Hello,

We wind and assemble small motors, and sell them with our own 230 V drives to builders of index tables and packaging machines. We need a brushless servo motor with built-in position feedback for the catalogue. We expect to make about 3,000 a year.

It must give 0.5 N m continuously at standstill, 1.5 N m at peak, and 200 W at 6,000 rpm. Belts pull the shaft sideways with up to 111 N, 15 mm in front of the mounting face, and couplings push it inward with up to 90 N. The bearings should last 10,000 hours at full speed under both loads. Nothing has to hold the shaft when power is off.

It bolts to NEMA 23 machines: a 38.1 mm pilot, four 5.2 mm holes on a 66.68 mm circle, and a 6.35 mm shaft that stands out 20.6 mm. Motors sit side by side at 65 mm pitch. Behind the mounting face there is 175 mm, and above the shaft's centre 80 mm, with the connectors capped. Please stay under 1.7 kg.

Customers keep their cables, which have MIL-DTL-26482 series I bayonet plugs of shell size 14: five contacts for power and 19 for feedback. The drive supplies 5 V and reads differential A, B and index at 5,000 lines a turn, plus three commutation signals. It also has a 24 V loop that stops the axis when opened, which must protect the winding from overheating.

The machines stand indoors at up to 40 °C, with dust and splashes. Some users will add a shaft seal, and then expect IP65. A fitter must be able to reach the feedback parts without disturbing the bearings.

This is a middle-priced product: cost matters, but so do returns. We can pay for simple tools without moving slides. We have one bench for setting up feedback, so that job must be quick for one person.

Regards,
Product manager, servo motors

The designer's answer:

**What the loads ask**

The side load acts 25 mm ahead of the front bearing's centre, and the bearings are 107 mm apart. The front one carries 111 × 132 / 107 = 137 N and the rear one 26 N. Full speed needs only 200 W / 628 rad/s = 0.32 N m, so standstill sets the copper loss. The frame fixes the width, which leaves length as the free dimension.

**Decisions**

1. **A long, slim stack.** The stator is 50 mm across and 60 mm long: 120 sheets of 0.5 mm M400-50A.
   - It has 18 slots for six poles. Three coils of 29 turns make a phase.
   - At an estimated 0.47 mWb a pole, torque per ampere of crest current is 1.5 × 3 × 87 × 0.00047 = 0.18 N m. That means 2.8 A continuous and 8.3 A peak.
   - A phase has about 1.3 ohm when hot, so standstill loses 3 × 1.97² × 1.3 = 15 W.
   - A 30 mm stack needs twice the current. With its shorter turns it loses about 15 × 4 × 0.7 = 42 W. The case has about 0.037 m² of surface, or 0.37 W/K in still air, so that would mean a rise of 114 K. The long stack rises 41 K.

2. **Ring magnets under a band.** Three NdFeB rings, 25.7 mm across, sit on a steel core with 0.1 mm of elastic glue. A 0.2 mm glass band contains them and leaves an air gap of 0.45 mm. Each ring is turned 6.67° from the last, a third of a slot pitch, to smooth the cogging.

3. **Open paths of at least 2.4 mm from the winding to earthed metal.** I take 2.5 mm as basic insulation for a 230 V drive, so the balance rings must shrink from 24.5 to 24.3 mm before release. Slot liners stand 3 mm out of the stack, and wedges lap them by 3.5 mm. The end turns are 2.7 mm from the housing, 3 mm from the flange's bearing boss and 2.4 mm from the balance rings.

4. **An extruded housing between two cast ends.** A one-piece casting drawn from one end with 1.5° of draft would taper by 112 × tan 1.5° = 2.9 mm a side, and the wall is only 3.4 mm at its thinnest flat.
   - The 6063-T6 extrusion has fluted corners, which give the mounting screws' heads and key a straight path.
   - The stack is shrunk in with 0.08 mm of interference. At nominal sizes about 0.03 mm remains when both are 90 K warmer, and retaining compound backs the fit.
   - The flange and rear plate are A380 die castings. In each, the spigot and bearing seat are turned in one chucking, so the bearings line up through the housing.

5. **Four long tie screws.** Separate screws at each end would need eight screws and eight threads in the housing's wall. Four M3 × 120 screws run from the flange into the rear plate. At 0.6 N m each pulls about 0.6 / (0.2 × 0.003) = 1,000 N. Their heads sit 1 mm below the mounting face.

6. **The rear bearing locates the shaft.** The front is a 6000 and the rear a 608. Shoulders and retaining rings hold the rear one both ways, with its back face 14 mm from the code disc, so warming barely moves the disc. The front outer ring slides under a 38 N wave spring.
   - The rear bearing takes 90 + 38 = 128 N of thrust with its 26 N, equivalent to about 210 N. With a 3.45 kN rating this gives (3450 / 210)³ = 4,430 million turns, or 12,000 hours at 6,000 rpm.
   - The front bearing sees about 160 N against 4.75 kN and lasts longer.
   - The shaft is 420 stainless at 600 MPa yield. Bending at its 6.35 mm step is 32 × 111 × 19 / (π × 6.35³) = 84 MPa. The fillet raises it about 1.6 times, and peak torque brings it to about 150 MPa. A cautious fatigue limit is 0.4 × 600 = 240 MPa.

7. **Feedback behind the rear plate.** It can be reached there without opening the bearings.
   - A disc with 5,000 lines at 11 mm radius would have a pitch of only 14 µm. I use 1,250 lines at 55 µm, and a sensor that interpolates by four.
   - A moulded carrier holds the emitter, and the board closes it as a lid.
   - The carrier turns 10° either way, or 30° electrical, to match the magnets. Two screws then clamp it.

8. **Connectors in line on top.** Two 28.6 mm flanges side by side on the rear would be wider than the 57 mm body. Their 14.8 mm of flange and barrel and 9 mm of tail and solder cups would also bring the length to about 179 mm, over the limit. So each stands on a milled riser, 100 and 139.5 mm behind the mounting face. A riser leaves 13.8 mm between its floor and the solder cups for a turn of slack lead.

9. **Joints sealed one by one.** O-rings seal both spigots, and flat gaskets seal the cover, risers and receptacles. The cover gasket also closes the rear ends of the tie screws' holes. The pilot has an empty 22 mm seat, 5 mm deep, for the optional shaft seal.

**Wiring**

- Phase leads of 0.5 mm² rise from the rear end turns through a grommet into the front riser. Each riser has its own earth screw.
- A normally closed thermostat on the rear end turns opens at 130 °C. Its leads pass through the rear plate to the encoder board.
- Thirteen fine wires run from one latching plug on the board to the rear receptacle: eleven for the encoder and two for the thermostat.

**Making**

- Extruded, bored and drilled: housing.
- Die-cast and machined: flange, rear plate, cover. None needs a slide.
- Turned: shaft (then ground), rotor core, balance rings, encoder hub.
- Milled from bar: risers.
- Stamped in a progressive die: laminations.
- Cold-headed and thread-rolled: tie screws.
- Cut from sheet: cover and riser gaskets. Slot liners and wedges are cut, then folded.
- Moulded in a two-plate tool: encoder carrier.
- Etched, routed and soldered: encoder board.
- Bought: magnets, bearings, wave spring, retaining rings, code disc, emitter, sensor, receptacles, thermostat, small screws, seals and labels.

**Assembly**

1. Bond the stack, insert liners, coils and wedges, lace and varnish.
2. Warm the housing to 160 °C and drop the stator in from the front.
3. Fit the power riser and receptacle, then flash-test the wound housing.
4. Fit the rear plate with its bearing, passing the thermostat's plug through first.
5. Build and balance the rotor, and add the front bearing and flange.
6. Guide the rotor in between two centres, because the magnets pull it sideways. Tighten the tie screws and fit the shaft's retaining ring.
7. Fit the hub and carrier, centre the disc by its tracks, and add the board. Turn the carrier to the commutation edge and clamp it through the board's slots.
8. Plug in the wired cover, fasten its four screws and stick on the rating and warning labels.

For service, those four screws and one plug free the cover.

**Check against the brief**

| Target | Verdict |
|---|---|
| 0.5 N m continuous, 1.5 N m peak | To be tested; 2.8 A and 8.3 A by calculation |
| 200 W at 6,000 rpm | To be tested. About 24 W of loss is estimated, a 65 K rise without help from the machine, which puts the case at 105 °C in 40 °C air. That burns at a touch, so the housing has a 25 mm hot-surface label on top, where neighbouring motors don't hide it, and the manual must call for a vented guard on the machine. Builders must still be asked whether they can fit one. The guard and neighbouring motors will hold back some air, so the heat test must be run on a guarded row at 65 mm pitch. The case is only 25 K below the thermostat's 130 °C; if that is used up, thinner sheets must cut the iron loss |
| 111 N sideways, 90 N inward | Met: about 150 MPa in the shaft, of 240; the rear bearing takes the thrust |
| 10,000 hours | Met for bearing fatigue, about 12,000; grease life to be tested |
| NEMA 23 interface | Met: 38.1 mm pilot, 5.2 mm holes on 66.68 mm, 6.35 mm shaft 20.6 mm out |
| 65 mm pitch | Met: 58 mm wide |
| 175 mm behind the face | Met: 154.8 mm |
| 80 mm above the shaft | Met: 70.6 mm with caps |
| Under 1.7 kg | Met: 1.5 kg |
| Existing cables and drive signals | Receptacles met; pin numbers, the sensor's mode voltage and its differential outputs to be checked against data sheets |
| Overheat protection | To be tested |
| 40 °C, dust and splashes; IP65 with seal | To be tested |
| Access to feedback | Met: four screws and one plug; the tie screws stay tight |
| Simple tools, quick setting | Tools met; setting time to be tested |
| Middle price | Not costed; quotes for 3,000 a year are needed |

**Trade-offs and open points**

- Without the optional seal, only the front bearing's non-contact seals guard the shaft opening. If splashes pass them in test, the seal must become standard.
- M5 mounting screws have just 0.2 mm of play in the standard holes, so the machine's pattern must be close.
- The sensor is rated to 120 °C, and the cover may reach about 110 °C when the thermostat opens. The encoder adds up to 0.9 W of its own, so this stays open: work out the sensor's temperature, and choose a hotter-rated one if it passes 120 °C.
- The carrier's play and pegs can put the sensor 0.13 mm off the tracks, of about 0.2 mm allowed. Soldering must place it within the 0.07 mm left.

design.py (build123d, millimetres) builds the pieces and their assembly, and ends with product, the parts list, where each made piece names the folder of its shop programs. Its other words: bodies: what moves as one, the first standing still; joins: how the copies of a body hold; joints: a tree, each at 0 in the pose drawn; flexible: thin and springy; cables: drawn only; order: each copy with the way it comes from, and how far; show: about six seconds of the product at work; stands: false if it is held, hung or bolted down; mounted: what a wall, door or bench holds; part_of: the larger machine; in_place: wound, tied or threaded where it sits; carries: the load of its use; yearly: how many are made in a year; spec: the ratings, loads, sizes and flows of such a product; drives: what moves each axis; tools: tool points with their payload. Part 1 of 2:

FILE: design.py
"""Brushless servo motor, NEMA 23 frame: six poles, 18 slots, 0.5 N m, 6000 rpm, optical encoder with commutation tracks."""
import math

from build123d import *


# Pieces on the motor's axis are built along Z, which points to the rear, with Y up.
# A name that ends in _Y is a distance behind the mounting face.

# Shop sizes
EDGE = 0.3
LEAD_IN = 0.5
WALL_DRAFT = 1.5
CORE_DRAFT = 3
MOULD_DRAFT = 1
SPIGOT_PLAY = 0.04
GLUE_GAP = 0.06
M3, M3_CLEAR = 3, 3.4
M25, M25_CORE = 2.5, 2.05
CAP_HEADS = {M25: (4.5, 2), M3: (5.5, 2.5)}  # ISO 4762 head and key

# Flange: NEMA 23 mounting face
FLANGE_W, FLANGE_T, FLANGE_R = 58, 7, 6.5
SEAM_Y, BACK_DRAFT = 5.7, 15  # the die's parting line, and the rim behind it
PILOT_D, PILOT_H = 38.1, 2
UNDERCUT_W, UNDERCUT_DEPTH = 0.7, 0.2  # at the pilot's root, so that a sharp-edged bore seats
BOLT_CIRCLE, MOUNT_HOLE = 66.68, 5.2  # NEMA 23: holes of 0.205 inch for No. 10 cap screws; M5 is a close fit
SEAL_SEAT_D, SEAL_SEAT_Y = 22, 3
LIP_D, SPRING_Y = 18, 4.5
FRONT_BOSS_D, FRONT_WEB = 32, 3.5
TIE_X, TIE_UP = 29.5 / 2, 47.5 / 2
TIE_BORE_D, TIE_HEAD_Y = 6, 4
TIE_L, TIE_SHANK_D, TIE_THREAD_L = 120, 2.68, 12  # tightened to 0.6 N m
AXIS_H = FLANGE_W / 2

# Housing
BODY_W, HOUSING_L = 57, 112
LOBE_R = BODY_W / 2 - TIE_UP
FLUTE, FLUTE_R = 19, 4.5  # 4.5 clear round each mounting hole when coated: an ISO 4762 M5 head takes 4.25
FRONT_REGISTER_D, STATOR_SEAT_D, REAR_REGISTER_D = 50.2, 49.92, 49  # bonded shrink fit on the stack
SEAL_RAMP = 1  # lead-in for the O-rings
SPIGOT_L, SPIGOT_WALL = 5, 3.2
CORD, GLAND_W, GLAND_DEPTH, GLAND_AT = 1.5, 2, 1.15, 1.5
FRONT_ORING, REAR_ORING = 47.5, 46.5
DOWEL_D, DOWEL_L, DOWEL_OUT, DOWEL_AT = 2, 6, 2, (-26, -10)
DOWEL_TIGHT, DOWEL_LOOSE, DOWEL_ROOM = 1.98, 2.3, 1
LABEL, LABEL_Y = (22, 32, 0.1), 76  # on the underside
WARNING, WARNING_Y = (25, 25, 0.1), 46  # on top, because neighbouring motors hide the sides

# Rear plate
PLATE_Y, PLATE_T = FLANGE_T + HOUSING_L, 5.5
PLATE_WEB, PLATE_HOLE = 4, 17.5
REAR_BOSS_D, REAR_BOSS_L = 27, 8.5
RING_D, RING_H = 43.8, 2.5  # centres the cover outside and the encoder inside
POCKET_W, POCKET_REACH, POCKET_DEPTH, POCKET_R = 11, 19, 2, 2.5  # room for the emitter's leads
GROMMET_AT, GROMMET_HOLE, GROMMET_SINK_D = 17.3, 5.2, 6.3  # the thermostat's plug, 4.1 across its corners, passes the bare hole
GROMMET_BORE, GROMMET_RIM, GROMMET_LIP, GROMMET_SLIT = 1.8, 0.5, 1, 0.1

# Gaskets
GASKET_T, GASKET_GAP = 1, 0.8
GASKET_PLAY = 0.5

# Cover
COVER_Y, COVER_L = PLATE_Y + PLATE_T + GASKET_GAP, 29.5
COVER_DRAFT = 1
EAR_T, CHEEK_FLAT, CHEEK_R, RELIEF_R, COVER_EDGE = 4.5, 7, 4, 6, 1
COVER_WALL, COVER_ROOF, COVER_END, ROOM_DRAFT = 2, 3.8, 2.5, 2
ROOF_STOCK = 0.8  # cast on top and milled flat for the riser
WELL_D, WELL_L, WELL_WALL, WELL_CORNER, WELL_ROOT = 5.5, 20, 1.3, 2.9, 2  # the wells' rims press the gasket round the tie screws' holes
FOOT_UP = 11.5  # the ears stand on the rear plate and so set the gasket's squeeze

# Risers
POWER_Y, FEEDBACK_Y = 100, 139.5
RISER_W, RISER_H, RISER_R, RISER_EDGE = 30.5, 24.5, 1.5, 1
RISER_BORE, RISER_FLOOR, RISER_PAD_D = 24.5, 3.3, 22.5
LEAD_HOLE, RISER_PILOT_L, RISER_THROAT, RISER_PLAY = 12, 1.5, 9.5, 0.1
RISER_SCREW_R, RISER_GROMMET_BORE = 8.5, 8.1
RISER_SCREWS = [(-RISER_SCREW_R, 0), (RISER_SCREW_R, 0)]
EARTH_SCREW = (0, RISER_SCREW_R)
RISER_Z = AXIS_H + BODY_W / 2
RISER_TOP = GASKET_GAP + RISER_H
RISER_TAP_DEPTH, RISER_DRILL_DEPTH = 6.5, 8
LUG_D, LUG_T, LUG_REACH, LUG_H = 5.5, 0.5, 4.6, 5
LUG_BARREL, LUG_HOLE, LUG_ANGLE = 2.6, 3.2, 163  # the screw's turn lays the barrel against the riser's wall
TOOTH_WASHER = (6, 0.4)  # captive; drawn without teeth

# Receptacles: MIL-DTL-26482 series I, box mount, shell size 14
SHELL_FLANGE_W, SHELL_FLANGE_T, SHELL_FLANGE_R = 28.6, 1.6, 2.5
SHELL_HOLES, SHELL_HOLE_D = 23, 3.05
BARREL_D, BARREL_H, COLLAR_D, COLLAR_H = 22.2, 13.2, 24, 0.8
BARREL_BORE, INSERT_H, TAIL_D, TAIL_L, CUP_L, PIN_L = 19, 4, 20.6, 6, 3, 6
BAYONET_D, BAYONET_AT, BAYONET_REACH = 2, 8.5, 11.5
POWER_PIN_R, SIGNAL_PITCH = 4.6, 3.3
SHELL_Z = RISER_Z + RISER_TOP + GASKET_GAP
LOCK_WASHER = (4.6, 0.6)  # captive; drawn pressed flat and without its split
CAP_D, CAP_H, CAP_LID_D, CAP_LID_T = 23.8, 13.5, 29, 1.2
DIMPLE_D = 1.4
CAP_GRIP, CAP_PLAY = 0.3, 0.06

# Stator
STACK_Y, SHEETS, SHEET_T = 30, 120, 0.5
STACK_L = SHEETS * SHEET_T
STATOR_D, STATOR_BORE, SLOTS, TOOTH_W = 50, 27, 18, 2.3
SLOT_MOUTH, SLOT_TOP, SLOT_FLOOR = 1.6, 14.4, 21.5
RIM_GROOVES, RIM_GROOVE_D = 6, 2
SLOT_PITCH = 360 / SLOTS
SLOT_SPREAD = math.sin(math.radians(SLOT_PITCH / 2))
SLOT_R = (SLOT_FLOOR * SLOT_SPREAD - TOOTH_W / 2) / (1 + SLOT_SPREAD)
# Basic insulation for 230 V: 2.5 at least from copper to iron or aluminium, over every lap and cuff and through air.
LINER_T, CUFF = 0.2, 3
WEDGE_T, WEDGE_NOSE, WEDGE_LAP = 0.25, 14.15, 3.5  # a U whose nose rests in the slot's mouth and whose legs lie inside the liner's
PAPER_T, PAPER_LAP, PAPER_WRAP, WINDING_PLAY = 0.25, 1, 100, 0.02  # phase paper between neighbouring end turns
COILS, COIL_SPAN, FIRST_COIL = SLOTS // 2, 3 * SLOT_PITCH, 120
END_TURN, BUNDLE_H, BUNDLE_R = 13, 5.5, 18.3
BUNDLE_STEP = 2 * BUNDLE_R / math.sqrt(1 + 3 / SLOT_SPREAD ** 2)
BUNDLE_W = BUNDLE_STEP - PAPER_T - 2 * WINDING_PLAY
INNER_R, OUTER_R = BUNDLE_R - BUNDLE_STEP / 2, BUNDLE_R + BUNDLE_STEP / 2
BUNDLE_EDGE, LACING_W, LACING_T = 1.4, 1.3, 0.3
COIL_ANGLES = [FIRST_COIL + 2 * SLOT_PITCH * k for k in range(COILS)]
SLOT_ANGLES = [FIRST_COIL - COIL_SPAN / 2 + SLOT_PITCH * k for k in range(SLOTS)]
WINDING_END_Y = STACK_Y + STACK_L + END_TURN
THERMOSTAT, THERMOSTAT_R = (4, 8, 3), 20.3
SLEEVE_T, SLEEVE_L = 0.5, 11.5  # the thermostat's second insulation
SPLICE, SPLICE_R = (2.6, 5, 2.2), 17

# Rotor; the shaft end is NEMA 23
SHAFT_D, SHAFT_OUT, SHAFT_STEP_Y, SHAFT_FILLET = 6.35, 20.6, 4, 0.8
CENTRE_HOLE = 2.5
FRONT_BEARING, REAR_BEARING = (10, 26, 8), (8, 22, 7)  # 6000 and 608
FRONT_BEARING_Y = 6
REAR_BEARING_Y = PLATE_Y + PLATE_T - PLATE_WEB - REAR_BEARING[2]
JOURNAL_FIT, SEAT_FIT, PRESS_FIT = 0.004, 0.01, 0.035  # k5, H7 and s6
SHAFT_BODY_D, CORE_BORE, SHOULDER_D, SHOULDER_L = 11.8, 12.5, 15, 3
GUIDE_PLAY, KNURL_L = 0.01, 12  # the core slides on a ground guide and is pressed home over a straight knurl
CORE_D, MAGNET_D, MAGNETS, MAGNET_GAP = 20, 25.7, 3, 0.2
ROTOR_D = 26.1  # over the glass banding, which leaves an air gap of 0.45
MAGNET_L = STACK_L / MAGNETS
BALANCE_D, BALANCE_BORE, BALANCE_T = 24.5, 12, 3  # pressed over straight knurls
SPRING_D, SPRING_BORE, SPRING_T, SPRING_WAVES, SPRING_PRELOAD = 25.6, 21, 0.3, 3, 0.9  # 42 N/mm, so 38 N on both bearings
BORE_CLIP_T, BORE_GROOVE_D, BORE_GROOVE_W = 1, 23, 1.1  # DIN 472
SHAFT_CLIP_T, SHAFT_GROOVE_D, SHAFT_GROOVE_W = 0.8, 7.6, 0.9  # DIN 471
SHAFT_CLIP_Y = REAR_BEARING_Y + REAR_BEARING[2]

# Encoder
ENCODER_Y, ENCODER_D, ENCODER_PLAY = PLATE_Y + PLATE_T, 41, 0.2  # with the pegs, the sensor lies within 0.13 of the tracks and may be 0.2 off
HUB_Y, HUB_D, HUB_L, HUB_BORE, HUB_PLAY = 127, 13, 9, 6, 0.02
SET_SCREW_Y, SET_SCREW_L, FLAT_H, FLAT_L = 130.5, 4, 2.5, 5
DISC_Y, DISC_D, DISC_BORE, DISC_T, TRACK_R = 134.5, 26, 9, 1, 11
DISC_PLAY = 0.2  # room to centre the disc by its tracks
CARRIER_H, CARRIER_BASE, CARRIER_WALL, CARRIER_HOLE = 13, 2, 1.4, 14
GUARD_R = 15  # above and below, the wall passes between the disc and the leads
KEY_SLOT_W, KEY_SLOT_ANGLE = 2.4, 25  # for the set screw's key
CLAMP_R, CLAMP_SWING, CLAMP_SLOT = 14.8, 10, 2.7
CLAMP_WASHER = (8, 0.8)  # captive; bears on 29 mm2 beside the slot, 14 MPa at 0.2 N m
POST_R, POST_D, POST_CORE, POST_PILOT, POST_PILOT_L = 17.5, 5.4, 2.8, 1.8, 7
SCREW_POSTS, PEG_POSTS, PEG_D, PEG_H = (45, 225), (135, 315), 2, 2
NOTCH_R, TOP_NOTCH_W, BOTTOM_NOTCH_W, NOTCH_CORNER = 16.5, 11.5, 6, 1  # for the leads of thermostat and emitter
GATE_FLAT = 19  # from the axis, beside the lower notch: the gate's vestige stays clear of the ring that the carrier turns in
EMITTER_D, EMITTER_H, EMITTER_TUBE_D, EMITTER_TUBE_H = 4.7, 6, 7.4, 4.5
EMITTER_RIM_D, EMITTER_RIM_T, EMITTER_LEADS = 5.4, 0.4, 2.54
BOARD_Y, BOARD_T = ENCODER_Y + CARRIER_H, 1.6
BOARD_SCREW_L, BOARD_SCREW_HOLE = 8, 2.6
BOARD_PEG_HOLE, BOARD_PEG_SLOT = 2.05, 2.6  # a hole and a slot on the pegs set the sensor over the tracks
BOARD_KEY_SLOT = 3  # for the key of the carrier's screws
SENSOR = (5, 5, 0.9)
WAYS, WAY_PITCH, SOCKET_R, THERMOSTAT_SOCKET = 13, 1, 13.5, (-10, 5.5)  # Samtec Micro Mate
SOCKET_ENDS, SOCKET_L, SOCKET_H, CONTACT_H = 2.4, 5.2, 4, 1.5
PLUG_ENDS, PLUG_L, PLUG_H, PLUG_IN, PLUG_PLAY = 1, 6.5, 2, 4.4, 0.05
LATCH_W, LATCH_T, LATCH_GAP, LATCH_ROOT, BARB_H, BARB_L, BARB_AT = 1.8, 0.4, 0.5, 0.8, 0.35, 0.8, 0.6
LOOP_R, BAND_L, BAND_T = 2.7, 8, 0.3  # the harness lies flat in two bands
POWER_WIRE, LINK_WIRE, SIGNAL_WIRE, EMITTER_WIRE = 1.3, 0.9, 0.8, 0.5  # 0.5 mm2 in PTFE, sleeved magnet wire, AWG 28, AWG 30


def lean(height, draft):
    return height * math.tan(math.radians(draft))


def polar(r, angle):
    return r * math.cos(math.radians(angle)), r * math.sin(math.radians(angle))


def four(x, y):
    return [(x, y), (-x, y), (-x, -y), (x, -y)]


TIE_HOLES = four(TIE_X, TIE_UP)
COVER_HOLES = four(TIE_UP, TIE_X)
MOUNT_HOLES = four(*polar(BOLT_CIRCLE / 2, 45))
SHELL_SCREWS = four(SHELL_HOLES / 2, SHELL_HOLES / 2)
CLAMP_HOLES = [(CLAMP_R, 0), (-CLAMP_R, 0)]
POWER_PIN_ANGLES = [-90 + 72 * k for k in range(5)]
POWER_PINS = [polar(POWER_PIN_R, angle) for angle in POWER_PIN_ANGLES]
SIGNAL_PINS = [((k - (4 - abs(row)) / 2) * SIGNAL_PITCH, row * polar(SIGNAL_PITCH, 60)[1]) for row in range(-2, 3) for k in range(5 - abs(row))]


def turns(corners):
    """Where the outline enters and leaves each corner (x, y, size), and the arc's radius, positive to the left. A positive size is a radius, a negative one a chamfer."""
    for before, corner, after in zip(corners[-1:] + corners[:-1], corners, corners[1:] + corners[:1]):
        at, size = Vector(corner[:2]), corner[2] if len(corner) > 2 else 0
        back, on = (Vector(before[:2]) - at).normalized(), (Vector(after[:2]) - at).normalized()
        reach = size / math.tan(math.acos(back.dot(on)) / 2) if size > 0 else -size
        yield at + back * reach, at + on * reach, math.copysign(max(size, 0), on.cross(back).Z)


def outline(corners, plane=Plane.XY):
    with BuildSketch(plane) as sketch:
        with BuildLine():
            bends = list(turns(corners))
            for (start, end, radius), following in zip(bends, bends[1:] + bends[:1]):
                if radius:
                    RadiusArc(start, end, -radius)
                elif (end - start).length > 1e-6:
                    Line(start, end)
                if (following[0] - end).length > 1e-6:
                    Line(end, following[0])
        make_face()
    return sketch.sketch


def half_section(corners):
    """Corners as (radius, z), to be revolved about Z."""
    return outline(corners, Plane.XZ)


def to_axis(profile):
    return half_section([(0, profile[0][1]), *profile, (0, profile[-1][1])])


def both_sides(right):
    return right + [(-x, *rest) for x, *rest in reversed(right)]


def both_halves(upper):
    return [(x, -y, *rest) for x, y, *rest in reversed(upper)] + upper


BODY_CORNERS = both_sides(both_halves([(BODY_W / 2, FLUTE, LOBE_R), (FLUTE, FLUTE, FLUTE_R), (FLUTE, BODY_W / 2, LOBE_R)]))


def cover_side(inset):
    """The cover behind its ears: a narrow cheek, and reliefs that clear the screw heads."""
    slope = math.asin((FLUTE + RELIEF_R + CHEEK_R - BODY_W / 2) / (RELIEF_R + CHEEK_R))
    reach = math.tan(math.pi / 4 - slope / 2)
    relief_up = CHEEK_FLAT + (RELIEF_R + CHEEK_R) * math.cos(slope)
    cheek = (BODY_W / 2 - inset, CHEEK_FLAT + (CHEEK_R - inset) * reach, CHEEK_R - inset)
    relief = (FLUTE - inset, relief_up - (RELIEF_R + inset) * reach, RELIEF_R + inset)
    return both_halves([cheek, relief])


def cover_corners(inset, top):
    return both_sides([(FLUTE - inset, inset - BODY_W / 2, LOBE_R - inset), *cover_side(inset), (FLUTE - inset, top, LOBE_R - inset)])


def room_corners():
    """The cover's inside, which passes round the four wells."""
    x, up = TIE_X - WELL_D / 2 - WELL_WALL, TIE_UP - WELL_D / 2 - WELL_WALL
    side = both_halves(cover_side(COVER_WALL)[2:] + [(FLUTE - COVER_WALL, up, WELL_ROOT), (x, up, WELL_CORNER)])
    return both_sides([(x, COVER_WALL - BODY_W / 2, WELL_ROOT), *side, (x, BODY_W / 2 - COVER_ROOF, WELL_ROOT)])


GASKET_CORNERS = both_sides(both_halves([(BODY_W / 2, FOOT_UP, COVER_EDGE), (FLUTE, FOOT_UP, RELIEF_R), (FLUTE, BODY_W / 2, LOBE_R)]))
FOOT_CORNER = (FLUTE + GASKET_PLAY / 2, FOOT_UP + GASKET_PLAY / 2, RELIEF_R - GASKET_PLAY / 2)
GASKET_RECESS = both_sides(both_halves([(BODY_W / 2 + 1, FOOT_CORNER[1]), FOOT_CORNER, (FOOT_CORNER[0], BODY_W / 2 + 1)]))


def slot_side(x, inset=0):
    """Half the width of a slot between parallel teeth."""
    return lean(x, SLOT_PITCH / 2) - (TOOTH_W / 2 + inset) / math.cos(math.radians(SLOT_PITCH / 2))


def slot_corners(inset, top, top_r=0):
    return both_halves([(SLOT_FLOOR - inset, slot_side(SLOT_FLOOR - inset, inset), SLOT_R - inset), (top, slot_side(top, inset), top_r)])


MOUTH_CORNERS = [(SLOT_TOP, SLOT_MOUTH / 2), (STATOR_BORE / 2 - 1, SLOT_MOUTH / 2, EDGE)]
SLOT_CORNERS = both_halves(slot_corners(0, SLOT_TOP)[2:] + MOUTH_CORNERS)


def wedge_side(inset, past=0):
    """Half of a wedge's outside or inside, from the leg's tip to the round nose."""
    tip, nose = SLOT_TOP + WEDGE_LAP + past, WEDGE_NOSE + inset
    half = slot_side(nose, LINER_T + inset)
    return [(tip, slot_side(tip, LINER_T + inset)), (nose, half, half / lean(1, 45 - SLOT_PITCH / 4))]


def trough(boss_d, boss_end, rim_d, rim_end, floor, radius):
    """The cored ring between a bearing boss and the spigot round it."""
    mouth = boss_end + math.copysign(1, boss_end - floor)
    inner, outer = boss_d / 2 + lean(abs(boss_end - floor), CORE_DRAFT), rim_d / 2 - SPIGOT_WALL - lean(abs(rim_end - floor), CORE_DRAFT)
    flare = lean(abs(mouth - floor), CORE_DRAFT)
    return [(inner - flare, mouth), (inner, floor, radius), (outer, floor, radius), (outer + flare, mouth)]


# Turned profiles, as (radius, z)
FRONT_BOSS_END = FRONT_BEARING_Y + FRONT_BEARING[2]
FRONT_SEAT_R, REAR_SEAT_R = (FRONT_BEARING[1] + SEAT_FIT) / 2, (REAR_BEARING[1] + SEAT_FIT) / 2
FRONT_SPIGOT_R, REAR_SPIGOT_R = (FRONT_REGISTER_D - SPIGOT_PLAY) / 2, (REAR_REGISTER_D - SPIGOT_PLAY) / 2
PLATE_FLOOR = PLATE_T - PLATE_WEB
BORE_GROOVE_AT = PLATE_FLOOR - REAR_BEARING[2] - BORE_GROOVE_W
FRONT_TROUGH = trough(FRONT_BOSS_D, FRONT_BOSS_END, FRONT_REGISTER_D, FLANGE_T + SPIGOT_L, FRONT_WEB, 1.5)
REAR_TROUGH = trough(REAR_BOSS_D, -REAR_BOSS_L, REAR_REGISTER_D, -SPIGOT_L, PLATE_FLOOR, 0.8)
PILOT = [(PILOT_D / 2, -PILOT_H, -EDGE), (PILOT_D / 2, -UNDERCUT_W), (PILOT_D / 2 - UNDERCUT_DEPTH, 2 * UNDERCUT_DEPTH - UNDERCUT_W), (PILOT_D / 2 - UNDERCUT_DEPTH, 0)]
SEAL_SEAT = [(SEAL_SEAT_D / 2 + EDGE, -PILOT_H), (SEAL_SEAT_D / 2, EDGE - PILOT_H), (SEAL_SEAT_D / 2, SEAL_SEAT_Y), (LIP_D / 2, SEAL_SEAT_Y)]
FRONT_SEAT = [(LIP_D / 2, SPRING_Y), (FRONT_SEAT_R, SPRING_Y), (FRONT_SEAT_R, FRONT_BOSS_END - LEAD_IN), (FRONT_SEAT_R + LEAD_IN, FRONT_BOSS_END)]
REAR_SEAT = [(REAR_SEAT_R + LEAD_IN, -REAR_BOSS_L), (REAR_SEAT_R, LEAD_IN - REAR_BOSS_L), (REAR_SEAT_R, PLATE_FLOOR), (PLATE_HOLE / 2, PLATE_FLOOR), (PLATE_HOLE / 2, PLATE_T)]
ENCODER_SEAT = [(ENCODER_D / 2, PLATE_T), (ENCODER_D / 2, PLATE_T + RING_H - EDGE), (ENCODER_D / 2 + EDGE, PLATE_T + RING_H)]
STACK_AT = STACK_Y - FLANGE_T
HOUSING_BORE = [
    (FRONT_REGISTER_D / 2 + EDGE, 0), (FRONT_REGISTER_D / 2, SEAL_RAMP), (FRONT_REGISTER_D / 2, STACK_AT - 2 * SEAL_RAMP),
    (STATOR_SEAT_D / 2, STACK_AT - SEAL_RAMP), (STATOR_SEAT_D / 2, STACK_AT + STACK_L),
    (REAR_REGISTER_D / 2, STACK_AT + STACK_L), (REAR_REGISTER_D / 2, HOUSING_L - SEAL_RAMP), (REAR_REGISTER_D / 2 + EDGE, HOUSING_L)]
FRONT_JOURNAL_D, REAR_JOURNAL_D = FRONT_BEARING[0] + JOURNAL_FIT, REAR_BEARING[0] + JOURNAL_FIT
GUIDE_D, CORE_SEAT_D, BALANCE_SEAT_D, STUB_D = CORE_BORE - GUIDE_PLAY, CORE_BORE + PRESS_FIT, BALANCE_BORE + PRESS_FIT, HUB_BORE - HUB_PLAY
SHOULDER_Y, SHAFT_END_Y = STACK_Y + STACK_L, HUB_Y + HUB_L
KNURL_Y, FRONT_BALANCE_Y, REAR_BALANCE_Y = SHOULDER_Y - KNURL_L, STACK_Y - BALANCE_T, SHOULDER_Y + SHOULDER_L
HUB_PROFILE = [(HUB_D / 2, 0, -EDGE), (HUB_D / 2, DISC_Y - HUB_Y), ((DISC_BORE - DISC_PLAY) / 2, DISC_Y - HUB_Y), ((DISC_BORE - DISC_PLAY) / 2, HUB_L, -EDGE)]


def shaft_profile(stock=0):
    """From the output end to the encoder stub; stock lies on the ground seats."""
    end, front, guide, rear, stub = (d / 2 + stock for d in (SHAFT_D, FRONT_JOURNAL_D, GUIDE_D, REAR_JOURNAL_D, STUB_D))
    body, ring, seat, shoulder = (d / 2 for d in (SHAFT_BODY_D, BALANCE_SEAT_D, CORE_SEAT_D, SHOULDER_D))
    lead, ring_end = -LEAD_IN - stock, REAR_BALANCE_Y + BALANCE_T
    return [(end, -SHAFT_OUT, lead), (end, SHAFT_STEP_Y, SHAFT_FILLET), (front, SHAFT_STEP_Y, lead), (front, FRONT_BOSS_END), (body, FRONT_BOSS_END),
            (body, FRONT_BALANCE_Y - LEAD_IN), (ring, FRONT_BALANCE_Y), (ring, STACK_Y + LEAD_IN), (guide, STACK_Y + 3 * LEAD_IN),
            (guide, KNURL_Y - LEAD_IN), (seat, KNURL_Y), (seat, SHOULDER_Y), (shoulder, SHOULDER_Y), (shoulder, REAR_BALANCE_Y, -EDGE),
            (ring, REAR_BALANCE_Y), (ring, ring_end), (body, ring_end + LEAD_IN),
            (body, REAR_BEARING_Y), (rear, REAR_BEARING_Y), (rear, HUB_Y, -EDGE - stock), (stub, HUB_Y), (stub, SHAFT_END_Y, lead)]


def sleeve(outside, bore, length, edge=EDGE):
    return half_section([(bore / 2, 0, -edge), (outside / 2, 0, -edge), (outside / 2, length, -edge), (bore / 2, length, -edge)])


def band(inner_r, outer_r, start, length):
    return half_section([(inner_r, start), (outer_r, start), (outer_r, start + length), (inner_r, start + length)])


def roof(at):
    """The top face of housing or cover under a riser, with the riser's own x and y."""
    return Plane((0, BODY_W / 2, at), x_dir=(-1, 0, 0), z_dir=(0, 1, 0))


def make_flange():
    with BuildPart() as flange:
        with BuildSketch(Plane.XY.offset(SEAM_Y)) as seam:
            RectangleRounded(FLANGE_W, FLANGE_W, FLANGE_R)
        extrude(amount=-SEAM_Y, taper=WALL_DRAFT)
        extrude(seam.sketch, FLANGE_T - SEAM_Y, taper=BACK_DRAFT)
        revolve(to_axis(PILOT))
        revolve(to_axis([(FRONT_SPIGOT_R, FLANGE_T), (FRONT_SPIGOT_R, FLANGE_T + SPIGOT_L, -LEAD_IN), (PILOT_D / 2, FLANGE_T + SPIGOT_L), (PILOT_D / 2, FRONT_BOSS_END)]))
        revolve(half_section(FRONT_TROUGH), mode=Mode.SUBTRACT)
        revolve(to_axis(SEAL_SEAT + FRONT_SEAT), mode=Mode.SUBTRACT)
        revolve(band(FRONT_REGISTER_D / 2 - GLAND_DEPTH, FRONT_REGISTER_D / 2, FLANGE_T + GLAND_AT, GLAND_W), mode=Mode.SUBTRACT)
        with Locations(*MOUNT_HOLES):
            Hole(MOUNT_HOLE / 2)
        with Locations(-Plane.XY), Locations(*TIE_HOLES):
            CounterBoreHole(M3_CLEAR / 2, TIE_BORE_D / 2, TIE_HEAD_Y)
        with Locations((*DOWEL_AT, FLANGE_T)):
            Hole(DOWEL_LOOSE / 2, DOWEL_OUT + DOWEL_ROOM)
    return flange.part


def make_housing():
    with BuildPart() as housing:
        extrude(outline(BODY_CORNERS), HOUSING_L)
        revolve(to_axis(HOUSING_BORE), mode=Mode.SUBTRACT)
        with Locations(*TIE_HOLES):
            Hole(M3_CLEAR / 2)
        with Locations((*DOWEL_AT, 0), (*DOWEL_AT, HOUSING_L)):
            Hole(DOWEL_TIGHT / 2, DOWEL_L - DOWEL_OUT + DOWEL_ROOM)
        with BuildSketch(roof(POWER_Y - FLANGE_T)):
            Circle(LEAD_HOLE / 2)
            with Locations(*RISER_SCREWS, EARTH_SCREW):
                Circle(M3 / 2)
        extrude(amount=-BODY_W / 4, mode=Mode.SUBTRACT)
    return housing.part


def make_rear_plate():
    with BuildPart() as plate:
        extrude(outline(BODY_CORNERS), PLATE_T, taper=WALL_DRAFT)
        revolve(to_axis([(RING_D / 2, PLATE_T), (RING_D / 2, PLATE_T + RING_H, -LEAD_IN)]))
        revolve(to_axis([(GROMMET_AT, -REAR_BOSS_L), (GROMMET_AT, -SPIGOT_L), (REAR_SPIGOT_R, -SPIGOT_L, -LEAD_IN), (REAR_SPIGOT_R, 0)]))
        revolve(half_section(REAR_TROUGH), mode=Mode.SUBTRACT)
        revolve(to_axis(REAR_SEAT + ENCODER_SEAT), mode=Mode.SUBTRACT)
        revolve(band(REAR_REGISTER_D / 2 - GLAND_DEPTH, REAR_REGISTER_D / 2, -GLAND_AT - GLAND_W, GLAND_W), mode=Mode.SUBTRACT)
        revolve(band(0, BORE_GROOVE_D / 2, BORE_GROOVE_AT, BORE_GROOVE_W), mode=Mode.SUBTRACT)
        with Locations(*TIE_HOLES, *COVER_HOLES):
            Hole(M3 / 2)
        with Locations((0, 0, PLATE_T)):
            with Locations(*CLAMP_HOLES):
                Hole(M25 / 2, PLATE_T)
            with Locations((0, GROMMET_AT)):
                CounterBoreHole(GROMMET_HOLE / 2, GROMMET_SINK_D / 2, GROMMET_LIP, PLATE_T)
        with Locations(DOWEL_AT):
            Hole(DOWEL_LOOSE / 2, DOWEL_OUT + DOWEL_ROOM)
        with BuildSketch(Plane.XY.offset(PLATE_T)):
            RectangleRounded(POCKET_W, POCKET_REACH, POCKET_R, align=(Align.CENTER, Align.MAX))
        extrude(amount=-POCKET_DEPTH, mode=Mode.SUBTRACT)
    return plate.part


def cover_casting():
    sole, length = Plane.XY.offset(-GASKET_GAP), GASKET_GAP + COVER_L
    with BuildPart() as casting:
        extrude(outline(cover_corners(0, BODY_W / 2 + ROOF_STOCK), sole), length, taper=COVER_DRAFT)
        fillet(casting.edges().group_by(Axis.Z)[-1], COVER_EDGE)
        extrude(outline(BODY_CORNERS, sole), GASKET_GAP + EAR_T, taper=COVER_DRAFT)
        with BuildPart(mode=Mode.SUBTRACT) as room:
            extrude(outline(room_corners(), sole), length - COVER_END, taper=ROOM_DRAFT)
            fillet(room.edges().group_by(Axis.Z)[-1], COVER_EDGE)
        well = revolve(to_axis([(WELL_D / 2, 0), (WELL_D / 2 - lean(WELL_L, ROOM_DRAFT), WELL_L, COVER_EDGE)]), mode=Mode.PRIVATE)
        with Locations(sole), Locations(*TIE_HOLES):
            add(well, mode=Mode.SUBTRACT)
    return casting.part


def make_cover():
    with BuildPart() as cover:
        add(cover_casting())
        split(bisect_by=roof(0), keep=Keep.BOTTOM)
        extrude(outline(GASKET_RECESS), -GASKET_GAP, mode=Mode.SUBTRACT)
        with Locations(*COVER_HOLES):
            Hole(M3_CLEAR / 2)
        with BuildSketch(roof(FEEDBACK_Y - COVER_Y)):
            Circle(LEAD_HOLE / 2)
            with Locations(*RISER_SCREWS, EARTH_SCREW):
                Circle(M3 / 2)
        extrude(amount=-BODY_W / 4, mode=Mode.SUBTRACT)
    return cover.part


def make_riser():
    with BuildPart() as riser:
        with BuildSketch(Plane.XY.offset(GASKET_GAP)):
            RectangleRounded(RISER_W, RISER_W, RISER_R)
        extrude(amount=RISER_H)
        fillet(riser.edges().group_by(Axis.Z)[-1], RISER_EDGE)
        pilot = (LEAD_HOLE - RISER_PLAY) / 2
        revolve(to_axis([(pilot, -RISER_PILOT_L, -EDGE), (pilot, 0), (RISER_PAD_D / 2, 0), (RISER_PAD_D / 2, GASKET_GAP)]))
        revolve(to_axis([(RISER_THROAT / 2, -RISER_PILOT_L), (RISER_THROAT / 2, RISER_FLOOR, -EDGE), (RISER_BORE / 2, RISER_FLOOR),
                         (RISER_BORE / 2, RISER_TOP - EDGE), (RISER_BORE / 2 + EDGE, RISER_TOP)]), mode=Mode.SUBTRACT)
        with Locations(*RISER_SCREWS, EARTH_SCREW):
            Hole(M3_CLEAR / 2)
        with Locations((0, 0, RISER_TOP)), Locations(*SHELL_SCREWS):
            Hole(M25 / 2, RISER_TAP_DEPTH)
            Hole(M25_CORE / 2, RISER_DRILL_DEPTH)
    return riser.part


def make_riser_gasket():
    with BuildPart() as gasket:
        with BuildSketch():
            RectangleRounded(RISER_W, RISER_W, RISER_R)
            Circle((RISER_PAD_D + GASKET_PLAY) / 2, mode=Mode.SUBTRACT)
        extrude(amount=GASKET_T)
    return gasket.part


def make_cover_gasket():
    with BuildPart() as gasket:
        extrude(outline(GASKET_CORNERS), GASKET_T)
        Hole((RING_D + GASKET_PLAY) / 2)
    return gasket.part


def make_lamination():
    with BuildPart() as lamination:
        with BuildSketch():
            Circle(STATOR_D / 2)
            Circle(STATOR_BORE / 2, mode=Mode.SUBTRACT)
            with PolarLocations(0, SLOTS):
                add(outline(SLOT_CORNERS), mode=Mode.SUBTRACT)
            with PolarLocations(STATOR_D / 2, RIM_GROOVES, COIL_SPAN / 2):
                Circle(RIM_GROOVE_D / 2, mode=Mode.SUBTRACT)
        extrude(amount=SHEET_T)
    return lamination.part


def make_slot_liner():
    with BuildPart() as liner:
        with BuildSketch():
            add(outline(slot_corners(0, SLOT_TOP)))
            add(outline(slot_corners(LINER_T, SLOT_TOP - LINER_T)), mode=Mode.SUBTRACT)
        extrude(amount=STACK_L + 2 * CUFF)
    return liner.part


def make_slot_wedge():
    with BuildPart() as wedge:
        extrude(outline(both_halves(wedge_side(WEDGE_T)[::-1] + wedge_side(0))), STACK_L + 2 * CUFF, dir=(0, 0, 1))
    return wedge.part


def make_coil():
    """About the middle of the stack. Each end turn leaves its slot outside one neighbour and returns inside the other."""
    # Its 29 turns are drawn as one bundle
    side, near = COIL_SPAN / 2, SLOT_PITCH / 2
    knee, crown = STACK_L / 2 + CUFF + LEAD_IN, STACK_L / 2 + END_TURN
    neck = crown - BUNDLE_H - PAPER_LAP
    in_slot = slot_corners(LINER_T + WINDING_PLAY, SLOT_TOP + WEDGE_T + WINDING_PLAY, LEAD_IN)
    tip, nose = wedge_side(WEDGE_T + WINDING_PLAY, WINDING_PLAY)
    wedge_room = both_halves([nose, tip, (tip[0], slot_side(tip[0])), (WEDGE_NOSE, slot_side(WEDGE_NOSE))])
    half = BUNDLE_W / 2 - 0.2
    with BuildPart() as coil:
        with BuildSketch(Plane.XY.offset(crown - BUNDLE_H)):
            with BuildLine(mode=Mode.PRIVATE) as path:
                crossing = (Vector(polar(INNER_R, -near)) + Vector(polar(OUTER_R, near))) / 2
                RadiusArc(polar(OUTER_R, -side), polar(OUTER_R, -near), -OUTER_R)
                RadiusArc(polar(OUTER_R, -near), crossing, -BUNDLE_STEP)
                RadiusArc(crossing, polar(INNER_R, near), BUNDLE_STEP)
                RadiusArc(polar(INNER_R, near), polar(INNER_R, side), -INNER_R)
            SlotArc(path.wire(), BUNDLE_W)
        extrude(amount=BUNDLE_H)
        fillet(coil.edges().group_by(Axis.Z)[0] + coil.edges().group_by(Axis.Z)[-1], BUNDLE_EDGE)
        for angle, r in ((-side, OUTER_R), (side, INNER_R)):
            slot = Plane.XY.rotated((0, 0, angle))
            in_bundle = both_halves([(r + half, half, BUNDLE_EDGE), (r - half, half, BUNDLE_EDGE)])
            extrude(outline(in_slot, slot), knee)
            loft([outline(in_slot, slot.offset(knee)), outline(in_bundle, slot.offset(neck))], ruled=True)
            extrude(outline(in_bundle, slot.offset(neck)), PAPER_LAP + LEAD_IN + BUNDLE_EDGE)
            extrude(outline(wedge_room, slot), STACK_L / 2 + CUFF + WINDING_PLAY, dir=(0, 0, 1), mode=Mode.SUBTRACT)
        mirror(about=Plane.XY)
    return coil.part


def make_phase_paper():
    """It lies between two end turns, and wraps round the bend of each."""
    near = SLOT_PITCH / 2
    with BuildPart() as paper:
        with BuildSketch():
            with BuildLine(mode=Mode.PRIVATE) as path:
                CenterArc(polar(OUTER_R, -near), BUNDLE_STEP / 2, 180 - near, PAPER_WRAP)
                CenterArc((0, 0), BUNDLE_R, -near, SLOT_PITCH)
                CenterArc(polar(INNER_R, near), BUNDLE_STEP / 2, near, PAPER_WRAP)
            SlotArc(path.wire(), PAPER_T)
        extrude(amount=BUNDLE_H + PAPER_LAP)
    return paper.part


def make_lacing():
    """Round two end turns and the edge of their phase paper."""
    w, h = (BUNDLE_STEP + BUNDLE_W) / 2, BUNDLE_H / 2
    with BuildPart() as lacing:
        with BuildSketch(Plane.XZ):
            inside = outline(both_sides([(2 * PAPER_T, -h - PAPER_LAP, LEAD_IN), (w, -h, BUNDLE_EDGE), (w, h, BUNDLE_EDGE)]))
            offset(inside, LACING_T)
            add(inside, mode=Mode.SUBTRACT)
        extrude(amount=LACING_W / 2, both=True)
    return lacing.part


def make_thermostat_sleeve():
    """A flat pocket, open toward -Y."""
    w, _, h = THERMOSTAT
    with BuildPart() as pocket:
        Box(w + 2 * SLEEVE_T, SLEEVE_L, h + 2 * SLEEVE_T, align=(Align.CENTER, Align.CENTER, Align.MIN))
        fillet(pocket.edges().filter_by(Axis.Y), SLEEVE_T)
        with Locations((0, -SLEEVE_T, SLEEVE_T)):
            Box(w, SLEEVE_L, h, align=(Align.CENTER, Align.CENTER, Align.MIN), mode=Mode.SUBTRACT)
    return pocket.part


def make_shaft():
    with BuildPart() as shaft:
        revolve(to_axis(shaft_profile()))
        revolve(band(SHAFT_GROOVE_D / 2, SHAFT_BODY_D / 2, SHAFT_CLIP_Y, SHAFT_GROOVE_W), mode=Mode.SUBTRACT)
        for end, inward in ((-SHAFT_OUT, 1), (SHAFT_END_Y, -1)):
            revolve(half_section([(0, end), (CENTRE_HOLE / 2, end), (0, end + inward * lean(CENTRE_HOLE / 2, 60))]), mode=Mode.SUBTRACT)
        with Locations((0, FLAT_H, SET_SCREW_Y)):
            Box(HUB_BORE, HUB_BORE, FLAT_L, align=(Align.CENTER, Align.MIN, Align.CENTER), mode=Mode.SUBTRACT)
    return shaft.part


def make_rotor_core():
    with BuildPart() as core:
        revolve(sleeve(CORE_D - MAGNET_GAP, CORE_BORE, STACK_L))
    return core.part


def make_magnet_ring():
    with BuildPart() as magnet:
        revolve(sleeve(MAGNET_D, CORE_D, MAGNET_L))
    return magnet.part


def make_balance_ring():
    with BuildPart() as ring:
        revolve(sleeve(BALANCE_D, BALANCE_BORE, BALANCE_T))
    return ring.part


def make_encoder_hub():
    with BuildPart() as hub:
        revolve(half_section([(HUB_BORE / 2, 0, -EDGE), *HUB_PROFILE, (HUB_BORE / 2, HUB_L, -EDGE)]))
        with BuildSketch(Plane.ZX), Locations((SET_SCREW_Y - HUB_Y, 0)):
            Circle(M3 / 2)
        extrude(amount=HUB_D, mode=Mode.SUBTRACT)
    return hub.part


def pin(d, start, length):
    """A drafted post or core pin, widest at its start."""
    return to_axis([(d / 2, start), (d / 2 - lean(abs(length), MOULD_DRAFT), start + length)])


def lead_notches():
    with BuildSketch() as sketch:
        with Locations((0, NOTCH_R)):
            RectangleRounded(TOP_NOTCH_W, NOTCH_R, NOTCH_CORNER, align=(Align.CENTER, Align.MIN))
        with Locations((0, -NOTCH_R)):
            RectangleRounded(BOTTOM_NOTCH_W, NOTCH_R, NOTCH_CORNER, align=(Align.CENTER, Align.MAX))
    return sketch.sketch


def clamp_slots(width):
    with BuildSketch() as sketch:
        with BuildLine(mode=Mode.PRIVATE) as swing:
            CenterArc((0, 0), CLAMP_R, -CLAMP_SWING, 2 * CLAMP_SWING)
        with PolarLocations(0, 2):
            SlotArc(swing.wire(), width)
    return sketch.sketch


def make_encoder_carrier():
    """Its wall runs all round the disc, and the board is its lid."""
    rim, rise = (ENCODER_D - ENCODER_PLAY) / 2, CARRIER_H - CARRIER_BASE
    taper = lean(rise, MOULD_DRAFT)
    with BuildPart() as carrier:
        revolve(half_section([(CARRIER_HOLE / 2, 0), (rim, 0, -EDGE), (rim, CARRIER_BASE), (CARRIER_HOLE / 2, CARRIER_BASE)]))
        for r, angles in ((rim - CARRIER_WALL, PEG_POSTS), (GUARD_R, SCREW_POSTS)):
            wall = [(r, CARRIER_BASE), (r + CARRIER_WALL, CARRIER_BASE), (r + CARRIER_WALL - taper, CARRIER_H), (r + taper, CARRIER_H)]
            for angle in angles:
                revolve(outline(wall, Plane.XZ.rotated((0, 0, angle))), revolution_arc=90)
        key_slot = both_sides([(KEY_SLOT_W / 2, SET_SCREW_Y - ENCODER_Y - KEY_SLOT_W / 2), (KEY_SLOT_W / 2 + taper, CARRIER_H)])
        extrude(outline(key_slot, Plane.YZ.rotated((0, 0, KEY_SLOT_ANGLE))), ENCODER_D, dir=polar(1, KEY_SLOT_ANGLE), mode=Mode.SUBTRACT)
        post = revolve(pin(POST_D, CARRIER_BASE, rise), mode=Mode.PRIVATE)
        peg = revolve(to_axis([(PEG_D / 2, CARRIER_H), (PEG_D / 2, CARRIER_H + PEG_H, -EDGE)]), mode=Mode.PRIVATE)
        long_core = revolve(pin(POST_CORE, 0, rise), mode=Mode.PRIVATE)
        short_core = revolve(pin(POST_CORE, 0, CARRIER_H - POST_PILOT_L), mode=Mode.PRIVATE)
        tube = revolve(pin(EMITTER_TUBE_D, CARRIER_BASE, EMITTER_TUBE_H - CARRIER_BASE), mode=Mode.PRIVATE)
        with Locations(*[polar(POST_R, angle) for angle in PEG_POSTS]):
            add([post, peg])
            add(long_core, mode=Mode.SUBTRACT)
        with Locations(*[polar(POST_R, angle) for angle in SCREW_POSTS]):
            add(post)
            add(short_core, mode=Mode.SUBTRACT)
            Hole(POST_PILOT / 2)
        with Locations((0, -TRACK_R)):
            add(tube)
            Hole(EMITTER_D / 2 + GLUE_GAP)
        extrude(lead_notches(), CARRIER_BASE, mode=Mode.SUBTRACT)
        extrude(clamp_slots(CLAMP_SLOT), CARRIER_BASE, mode=Mode.SUBTRACT)
        split(bisect_by=Plane.XZ.offset(GATE_FLAT), keep=Keep.BOTTOM)
    return carrier.part


def board_outline():
    with BuildSketch() as sketch:
        Circle(ENCODER_D / 2)
        add([lead_notches(), clamp_slots(BOARD_KEY_SLOT)], mode=Mode.SUBTRACT)
        with Locations(*[polar(POST_R, angle) for angle in SCREW_POSTS]):
            Circle(BOARD_SCREW_HOLE / 2, mode=Mode.SUBTRACT)
        with Locations(polar(POST_R, PEG_POSTS[1])):
            Circle(BOARD_PEG_HOLE / 2, mode=Mode.SUBTRACT)
        with Locations(polar(POST_R, PEG_POSTS[0])):
            SlotOverall(BOARD_PEG_SLOT, BOARD_PEG_HOLE, rotation=PEG_POSTS[0], mode=Mode.SUBTRACT)
    return sketch.sketch


def make_encoder_board():
    with BuildPart() as board:
        extrude(board_outline(), BOARD_T)
    return board.part


def make_receptacle(pins, pin_d):
    with BuildPart() as receptacle:
        with BuildSketch():
            RectangleRounded(SHELL_FLANGE_W, SHELL_FLANGE_W, SHELL_FLANGE_R)
            with Locations(*SHELL_SCREWS):
                Circle(SHELL_HOLE_D / 2, mode=Mode.SUBTRACT)
        extrude(amount=SHELL_FLANGE_T)
        collar, mouth = SHELL_FLANGE_T + COLLAR_H, SHELL_FLANGE_T + BARREL_H
        revolve(to_axis([(TAIL_D / 2, -TAIL_L, -LEAD_IN), (TAIL_D / 2, 0), (COLLAR_D / 2, 0), (COLLAR_D / 2, collar), (BARREL_D / 2, collar),
                         (BARREL_D / 2, mouth, -EDGE), (BARREL_BORE / 2, mouth, -EDGE), (BARREL_BORE / 2, INSERT_H)]))
        with Locations((0, 0, SHELL_FLANGE_T + BAYONET_AT)), PolarLocations(BAYONET_REACH, 3, 90):
            Cylinder(BAYONET_D / 2, 1, rotation=(0, 90, 0), align=(Align.CENTER, Align.CENTER, Align.MAX))
        with BuildSketch(Plane.XY.offset(INSERT_H)), Locations(*pins):
            Circle(pin_d / 2)
        extrude(amount=PIN_L)
        with BuildSketch(Plane.XY.offset(-TAIL_L)), Locations(*pins):
            Circle(pin_d / 2 + 0.4)
        extrude(amount=-CUP_L)
    return receptacle.part


def make_receptacle_gasket():
    with BuildPart() as gasket:
        with BuildSketch():
            RectangleRounded(SHELL_FLANGE_W, SHELL_FLANGE_W, SHELL_FLANGE_R)
            Circle(BARREL_D / 2, mode=Mode.SUBTRACT)
            with Locations(*SHELL_SCREWS):
                Circle(SHELL_HOLE_D / 2, mode=Mode.SUBTRACT)
        extrude(amount=GASKET_T)
    return gasket.part


def make_cap():
    """About the underside of its lid. The skirt is stretched over the barrel."""
    hem, bore = CAP_LID_T - CAP_H, (BARREL_D - CAP_GRIP) / 2
    with BuildPart() as cap:
        revolve(to_axis([(bore, 0), (bore, hem, -EDGE), (CAP_D / 2, hem), (CAP_D / 2, 0, LEAD_IN), (CAP_LID_D / 2, 0), (CAP_LID_D / 2, CAP_LID_T, LEAD_IN)]))
        with BuildSketch(Plane.XY.offset(hem)):
            with PolarLocations(BAYONET_REACH, 3, 90):
                Rectangle(BAYONET_D, 2 * BAYONET_D)
            Circle(BAYONET_REACH + CAP_PLAY, mode=Mode.INTERSECT)
        extrude(amount=BAYONET_AT + BAYONET_D / 2, mode=Mode.SUBTRACT)
        with Locations((0, 0, CAP_LID_T)):
            Hole(DIMPLE_D / 2, EDGE)
    return cap.part


def make_ring(outside, bore, thickness):
    with BuildPart() as ring:
        with BuildSketch():
            Circle(outside / 2)
            Circle(bore / 2, mode=Mode.SUBTRACT)
        extrude(amount=thickness)
    return ring.part


def make_block(size, radius):
    with BuildPart() as block:
        with BuildSketch():
            RectangleRounded(size[0], size[1], radius)
        extrude(amount=size[2])
    return block.part


def make_bearing_ring(size, inner):
    # The outer ring is drawn with its seals, and with its row of balls as one ring
    bore, outside, width = size
    depth, pitch_r = (outside - bore) / 2, (outside + bore) / 4
    land, shoulder, ball_r = pitch_r - 0.18 * depth, pitch_r + 0.18 * depth, 0.29 * depth
    with BuildPart() as ring:
        if inner:
            revolve(half_section([(bore / 2, 0, -EDGE), (land, 0), (land, width), (bore / 2, width, -EDGE)]))
            with Locations((0, 0, width / 2)):
                Torus(pitch_r, ball_r + 0.02, mode=Mode.SUBTRACT)
        else:
            revolve(half_section([(shoulder, 0), (outside / 2, 0, -EDGE), (outside / 2, width, -EDGE), (shoulder, width)]))
            for seal in (EDGE, width - 2 * EDGE):
                revolve(band(land + 0.05, shoulder, seal, EDGE))
            with Locations((0, 0, width / 2)):
                Torus(pitch_r, ball_r)
    return ring.part


def make_wave_spring():
    """At its free height, so its crests stand SPRING_PRELOAD into what they press."""
    rise, steps = FRONT_BEARING_Y - SPRING_Y + SPRING_PRELOAD - SPRING_T, 8
    with BuildPart() as spring:
        for k in range(steps + 1):
            with BuildSketch(Plane.XZ.rotated((0, 0, 360 / SPRING_WAVES * k / steps))):
                with Locations((SPRING_BORE / 2, rise * math.sin(math.pi * k / steps) ** 2)):
                    Rectangle((SPRING_D - SPRING_BORE) / 2, SPRING_T, align=Align.MIN)
        wave = loft(mode=Mode.PRIVATE)
        with PolarLocations(0, SPRING_WAVES):
            add(wave)
    return spring.part


def make_circlip(groove_d, width, thickness, lug_d, gap_angle):
    """A positive width stands out from a shaft's groove, a negative one in from a bore's."""
    lug_r = groove_d / 2 + math.copysign(lug_d / 2 + 0.6, width)
    with BuildPart() as clip:
        r = groove_d / 2
        revolve(outline([(r, 0), (r + width, 0), (r + width, thickness), (r, thickness)], Plane.XZ.rotated((0, 0, gap_angle))), revolution_arc=360 - 2 * gap_angle)
        with Locations(polar(lug_r, gap_angle), polar(lug_r, -gap_angle)):
            Cylinder(lug_d / 2, thickness, align=(Align.CENTER, Align.CENTER, Align.MIN))
            Hole(lug_d / 4)
    return clip.part


def make_bore_circlip():
    return make_circlip(BORE_GROOVE_D, width=-2.2, thickness=BORE_CLIP_T, lug_d=3.4, gap_angle=22)


def make_shaft_circlip():
    return make_circlip(SHAFT_GROOVE_D, width=1.5, thickness=SHAFT_CLIP_T, lug_d=2.4, gap_angle=18)


def make_oring(bore):
    with BuildPart() as oring:
        Torus((bore + CORD) / 2, CORD / 2)
    return oring.part

def make_grommet(hole, bore, panel, slit=0):
    lip = hole / 2 + GROMMET_RIM
    with BuildPart() as grommet:
        revolve(half_section([(bore / 2, -GROMMET_LIP, EDGE), (lip, -GROMMET_LIP, LEAD_IN), (lip, panel + GROMMET_LIP, LEAD_IN), (bore / 2, panel + GROMMET_LIP, EDGE)]))
        revolve(band(hole / 2, hole, 0, panel), mode=Mode.SUBTRACT)
        if slit:
            Box(hole, slit, 2 * (panel + GROMMET_LIP), align=(Align.MIN, Align.CENTER, Align.CENTER), mode=Mode.SUBTRACT)
    return grommet.part


def make_dowel():
    with BuildPart() as dowel:
        revolve(to_axis([(DOWEL_D / 2, 0, -0.2), (DOWEL_D / 2, DOWEL_L, -0.2)]))
    return dowel.part


def make_emitter():
    with BuildPart() as emitter:
        revolve(to_axis([(EMITTER_RIM_D / 2, -EMITTER_RIM_T), (EMITTER_RIM_D / 2, 0), (EMITTER_D / 2, 0), (EMITTER_D / 2, EMITTER_H, 1.8)]))
    return emitter.part


def make_socket(ways):
    """About the middle of its mouth's lower edge. The latch's channel keys the plug, and its barb catches in the window."""
    into = (Align.CENTER, Align.MAX, Align.MIN)
    with BuildPart() as socket:
        Box(ways * WAY_PITCH + SOCKET_ENDS, SOCKET_L, SOCKET_H, align=into)
        with Locations((0, 0, CONTACT_H - PLUG_H / 2)):
            Box(ways * WAY_PITCH + PLUG_ENDS + PLUG_PLAY, PLUG_IN, PLUG_H + PLUG_PLAY, align=into, mode=Mode.SUBTRACT)
            Box(LATCH_W + 2 * PLUG_PLAY, PLUG_IN, PLUG_H + LATCH_GAP + LATCH_T + PLUG_PLAY, align=into, mode=Mode.SUBTRACT)
        with Locations((0, PLUG_PLAY - BARB_AT, CONTACT_H)):
            Box(LATCH_W + 2 * PLUG_PLAY, BARB_L + 2 * PLUG_PLAY, SOCKET_H, align=into, mode=Mode.SUBTRACT)
    return socket.part


def make_plug(ways):
    nose, tail, deck = -PLUG_IN, PLUG_L - PLUG_IN, CONTACT_H + PLUG_H / 2
    under, over = deck + LATCH_GAP, deck + LATCH_GAP + LATCH_T
    latch = [(nose, deck), (nose + LATCH_ROOT, deck), (nose + LATCH_ROOT, under), (tail, under), (tail, over),
             (-BARB_AT, over), (-BARB_AT, over + BARB_H), (-BARB_AT - BARB_L, over), (nose, over)]
    with BuildPart() as plug:
        with Locations((0, nose + PLUG_L / 2, CONTACT_H)):
            Box(ways * WAY_PITCH + PLUG_ENDS, PLUG_L, PLUG_H)
        extrude(outline(latch, Plane.YZ), LATCH_W / 2, both=True)
    return plug.part


def make_harness_band():
    with BuildPart() as harness_band:
        with BuildSketch():
            SlotCenterToCenter((WAYS - 1) * WAY_PITCH, SIGNAL_WIRE + 2 * BAND_T)
            SlotCenterToCenter((WAYS - 1) * WAY_PITCH, SIGNAL_WIRE, mode=Mode.SUBTRACT)
        extrude(amount=BAND_L / 2, both=True)
    return harness_band.part


def make_lug():
    with BuildPart() as lug:
        with BuildSketch():
            Circle(LUG_D / 2)
            SlotCenterPoint((LUG_REACH / 2, 0), (LUG_REACH, 0), LUG_BARREL + 0.2)
            Circle(LUG_HOLE / 2, mode=Mode.SUBTRACT)
        extrude(amount=LUG_T)
        with BuildSketch(), Locations((LUG_REACH, 0)):
            Circle(LUG_BARREL / 2)
        extrude(amount=LUG_H)
    return lug.part


def make_cap_screw(d, length):
    head, key = CAP_HEADS[d]
    with BuildPart() as screw:
        revolve(to_axis([(d / 2, -length, -EDGE), (d / 2, 0), (head / 2, 0), (head / 2, d, -0.1 * d)]))
        with BuildSketch(Plane.XY.offset(d)):
            RegularPolygon(key / 2, 6, major_radius=False)
        extrude(amount=-d / 2, mode=Mode.SUBTRACT)
    return screw.part


def grip(*washers):
    return sum(thickness for _, thickness in washers)


def make_sems_screw(d, length, *washers):
    """A cap screw with captive washers (outside, thickness), about the face that bears on the work."""
    with BuildPart() as screw:
        with Locations((0, 0, grip(*washers))):
            add(make_cap_screw(d, length))
        for k, (outside, thickness) in enumerate(washers):
            with Locations((0, 0, grip(*washers[:k]))):
                Cylinder(outside / 2, thickness, align=(Align.CENTER, Align.CENTER, Align.MIN))
    return screw.part


def make_tie_screw():
    """A cap screw whose long shank stays at the size that the thread is rolled from."""
    with BuildPart() as screw:
        add(make_cap_screw(M3, TIE_L))
        revolve(half_section([(TIE_SHANK_D / 2, TIE_THREAD_L - TIE_L), (M3, TIE_THREAD_L - TIE_L), (M3, 0), (TIE_SHANK_D / 2, 0, -0.15)]), mode=Mode.SUBTRACT)
    return screw.part


def make_set_screw():
    with BuildPart() as screw:
        revolve(to_axis([(M3 / 2, -SET_SCREW_L, -0.12 * M3), (M3 / 2, 0)]))
        with BuildSketch():
            RegularPolygon(1.5 / 2, 6, major_radius=False)
        extrude(amount=-1.5, mode=Mode.SUBTRACT)
    return screw.part


def make_tapping_screw():
    with BuildPart() as screw:
        revolve(to_axis([(0.2, -BOARD_SCREW_L), (1.1, 1.8 - BOARD_SCREW_L), (1.1, 0), (2.1, 0), (2.1, 1.8, 0.8)]))
        with BuildSketch(Plane.XY.offset(1.8)):
            Rectangle(2.2, 0.5)
            Rectangle(0.5, 2.2)
        extrude(amount=-1, mode=Mode.SUBTRACT)
    return screw.part


def on_axis(y, angle=0):
    """A place on the motor's axis, y behind the mounting face; angle 90 turns a piece's X upward."""
    return Location((0, y, AXIS_H), (-90, 0, 180 + angle))


RISERS_Y = (POWER_Y, FEEDBACK_Y)
SQUEEZE = (GASKET_T - GASKET_GAP) / 2
UNDERSIDE_Z, THROAT_Z, FLOOR_Z = AXIS_H - BODY_W / 2, RISER_Z - RISER_PILOT_L, RISER_Z + RISER_FLOOR
RECEPTACLE_SCREW, CARRIER_SCREW, GROUNDING_SCREW = (M25, 8, LOCK_WASHER), (M25, 8, CLAMP_WASHER, LOCK_WASHER), (M3, 8, TOOTH_WASHER)
PLUG_Y, PLUG_OUT = BOARD_Y + BOARD_T + CONTACT_H, PLUG_L - PLUG_IN
LEAD_SOCKETS = [Pos(THERMOSTAT_SOCKET), Pos(Y=-SOCKET_R) * Rot(Z=180)]
BUNDLES_Y = (STACK_Y - END_TURN + BUNDLE_H / 2, WINDING_END_Y - BUNDLE_H / 2)
PAPERS_Y = (STACK_Y - END_TURN, WINDING_END_Y - BUNDLE_H - PAPER_LAP)
ON_END_TURN = on_axis(WINDING_END_Y, COIL_ANGLES[-1]) * Pos(X=THERMOSTAT_R)

if __name__ == "__main__":
    lamination, liner, wedge, coil, lacing = make_lamination(), make_slot_liner(), make_slot_wedge(), make_coil(), make_lacing()
    paper, magnet, balance_ring, dowel, lug, cap = make_phase_paper(), make_magnet_ring(), make_balance_ring(), make_dowel(), make_lug(), make_cap()
    riser, riser_gasket, receptacle_gasket = make_riser(), make_riser_gasket(), make_receptacle_gasket()
    tie_screw, cover_screw, riser_screw, board_screw = make_tie_screw(), make_cap_screw(M3, 10), make_cap_screw(M3, 8), make_tapping_screw()
    receptacle_screw, carrier_screw, earth_screw = make_sems_screw(*RECEPTACLE_SCREW), make_sems_screw(*CARRIER_SCREW), make_sems_screw(*GROUNDING_SCREW)
    riser_grommet = make_grommet(RISER_THROAT, RISER_GROMMET_BORE, RISER_PILOT_L + RISER_FLOOR)
    lead_socket, lead_plug, harness_band = make_socket(2), make_plug(2), make_harness_band()
    assembly = Compound(children=[
        on_axis(FLANGE_T) * make_housing(),  # Housing-1
        on_axis(0) * make_flange(),  # Flange-1
        on_axis(PLATE_Y) * make_rear_plate(),  # Rear plate-1
        on_axis(ENCODER_Y - SQUEEZE) * make_cover_gasket(),  # Cover gasket-1
        on_axis(COVER_Y) * make_cover(),  # Cover-1
        Pos(0, LABEL_Y, UNDERSIDE_Z - LABEL[2]) * make_block(LABEL, 2),  # Rating label-1
        Pos(0, WARNING_Y, RISER_Z) * make_block(WARNING, 2),  # Warning label-1
        on_axis(FLANGE_T + GLAND_AT + GLAND_W / 2) * make_oring(FRONT_ORING),  # Front O-ring-1
        on_axis(PLATE_Y - GLAND_AT - GLAND_W / 2) * make_oring(REAR_ORING),  # Rear O-ring-1
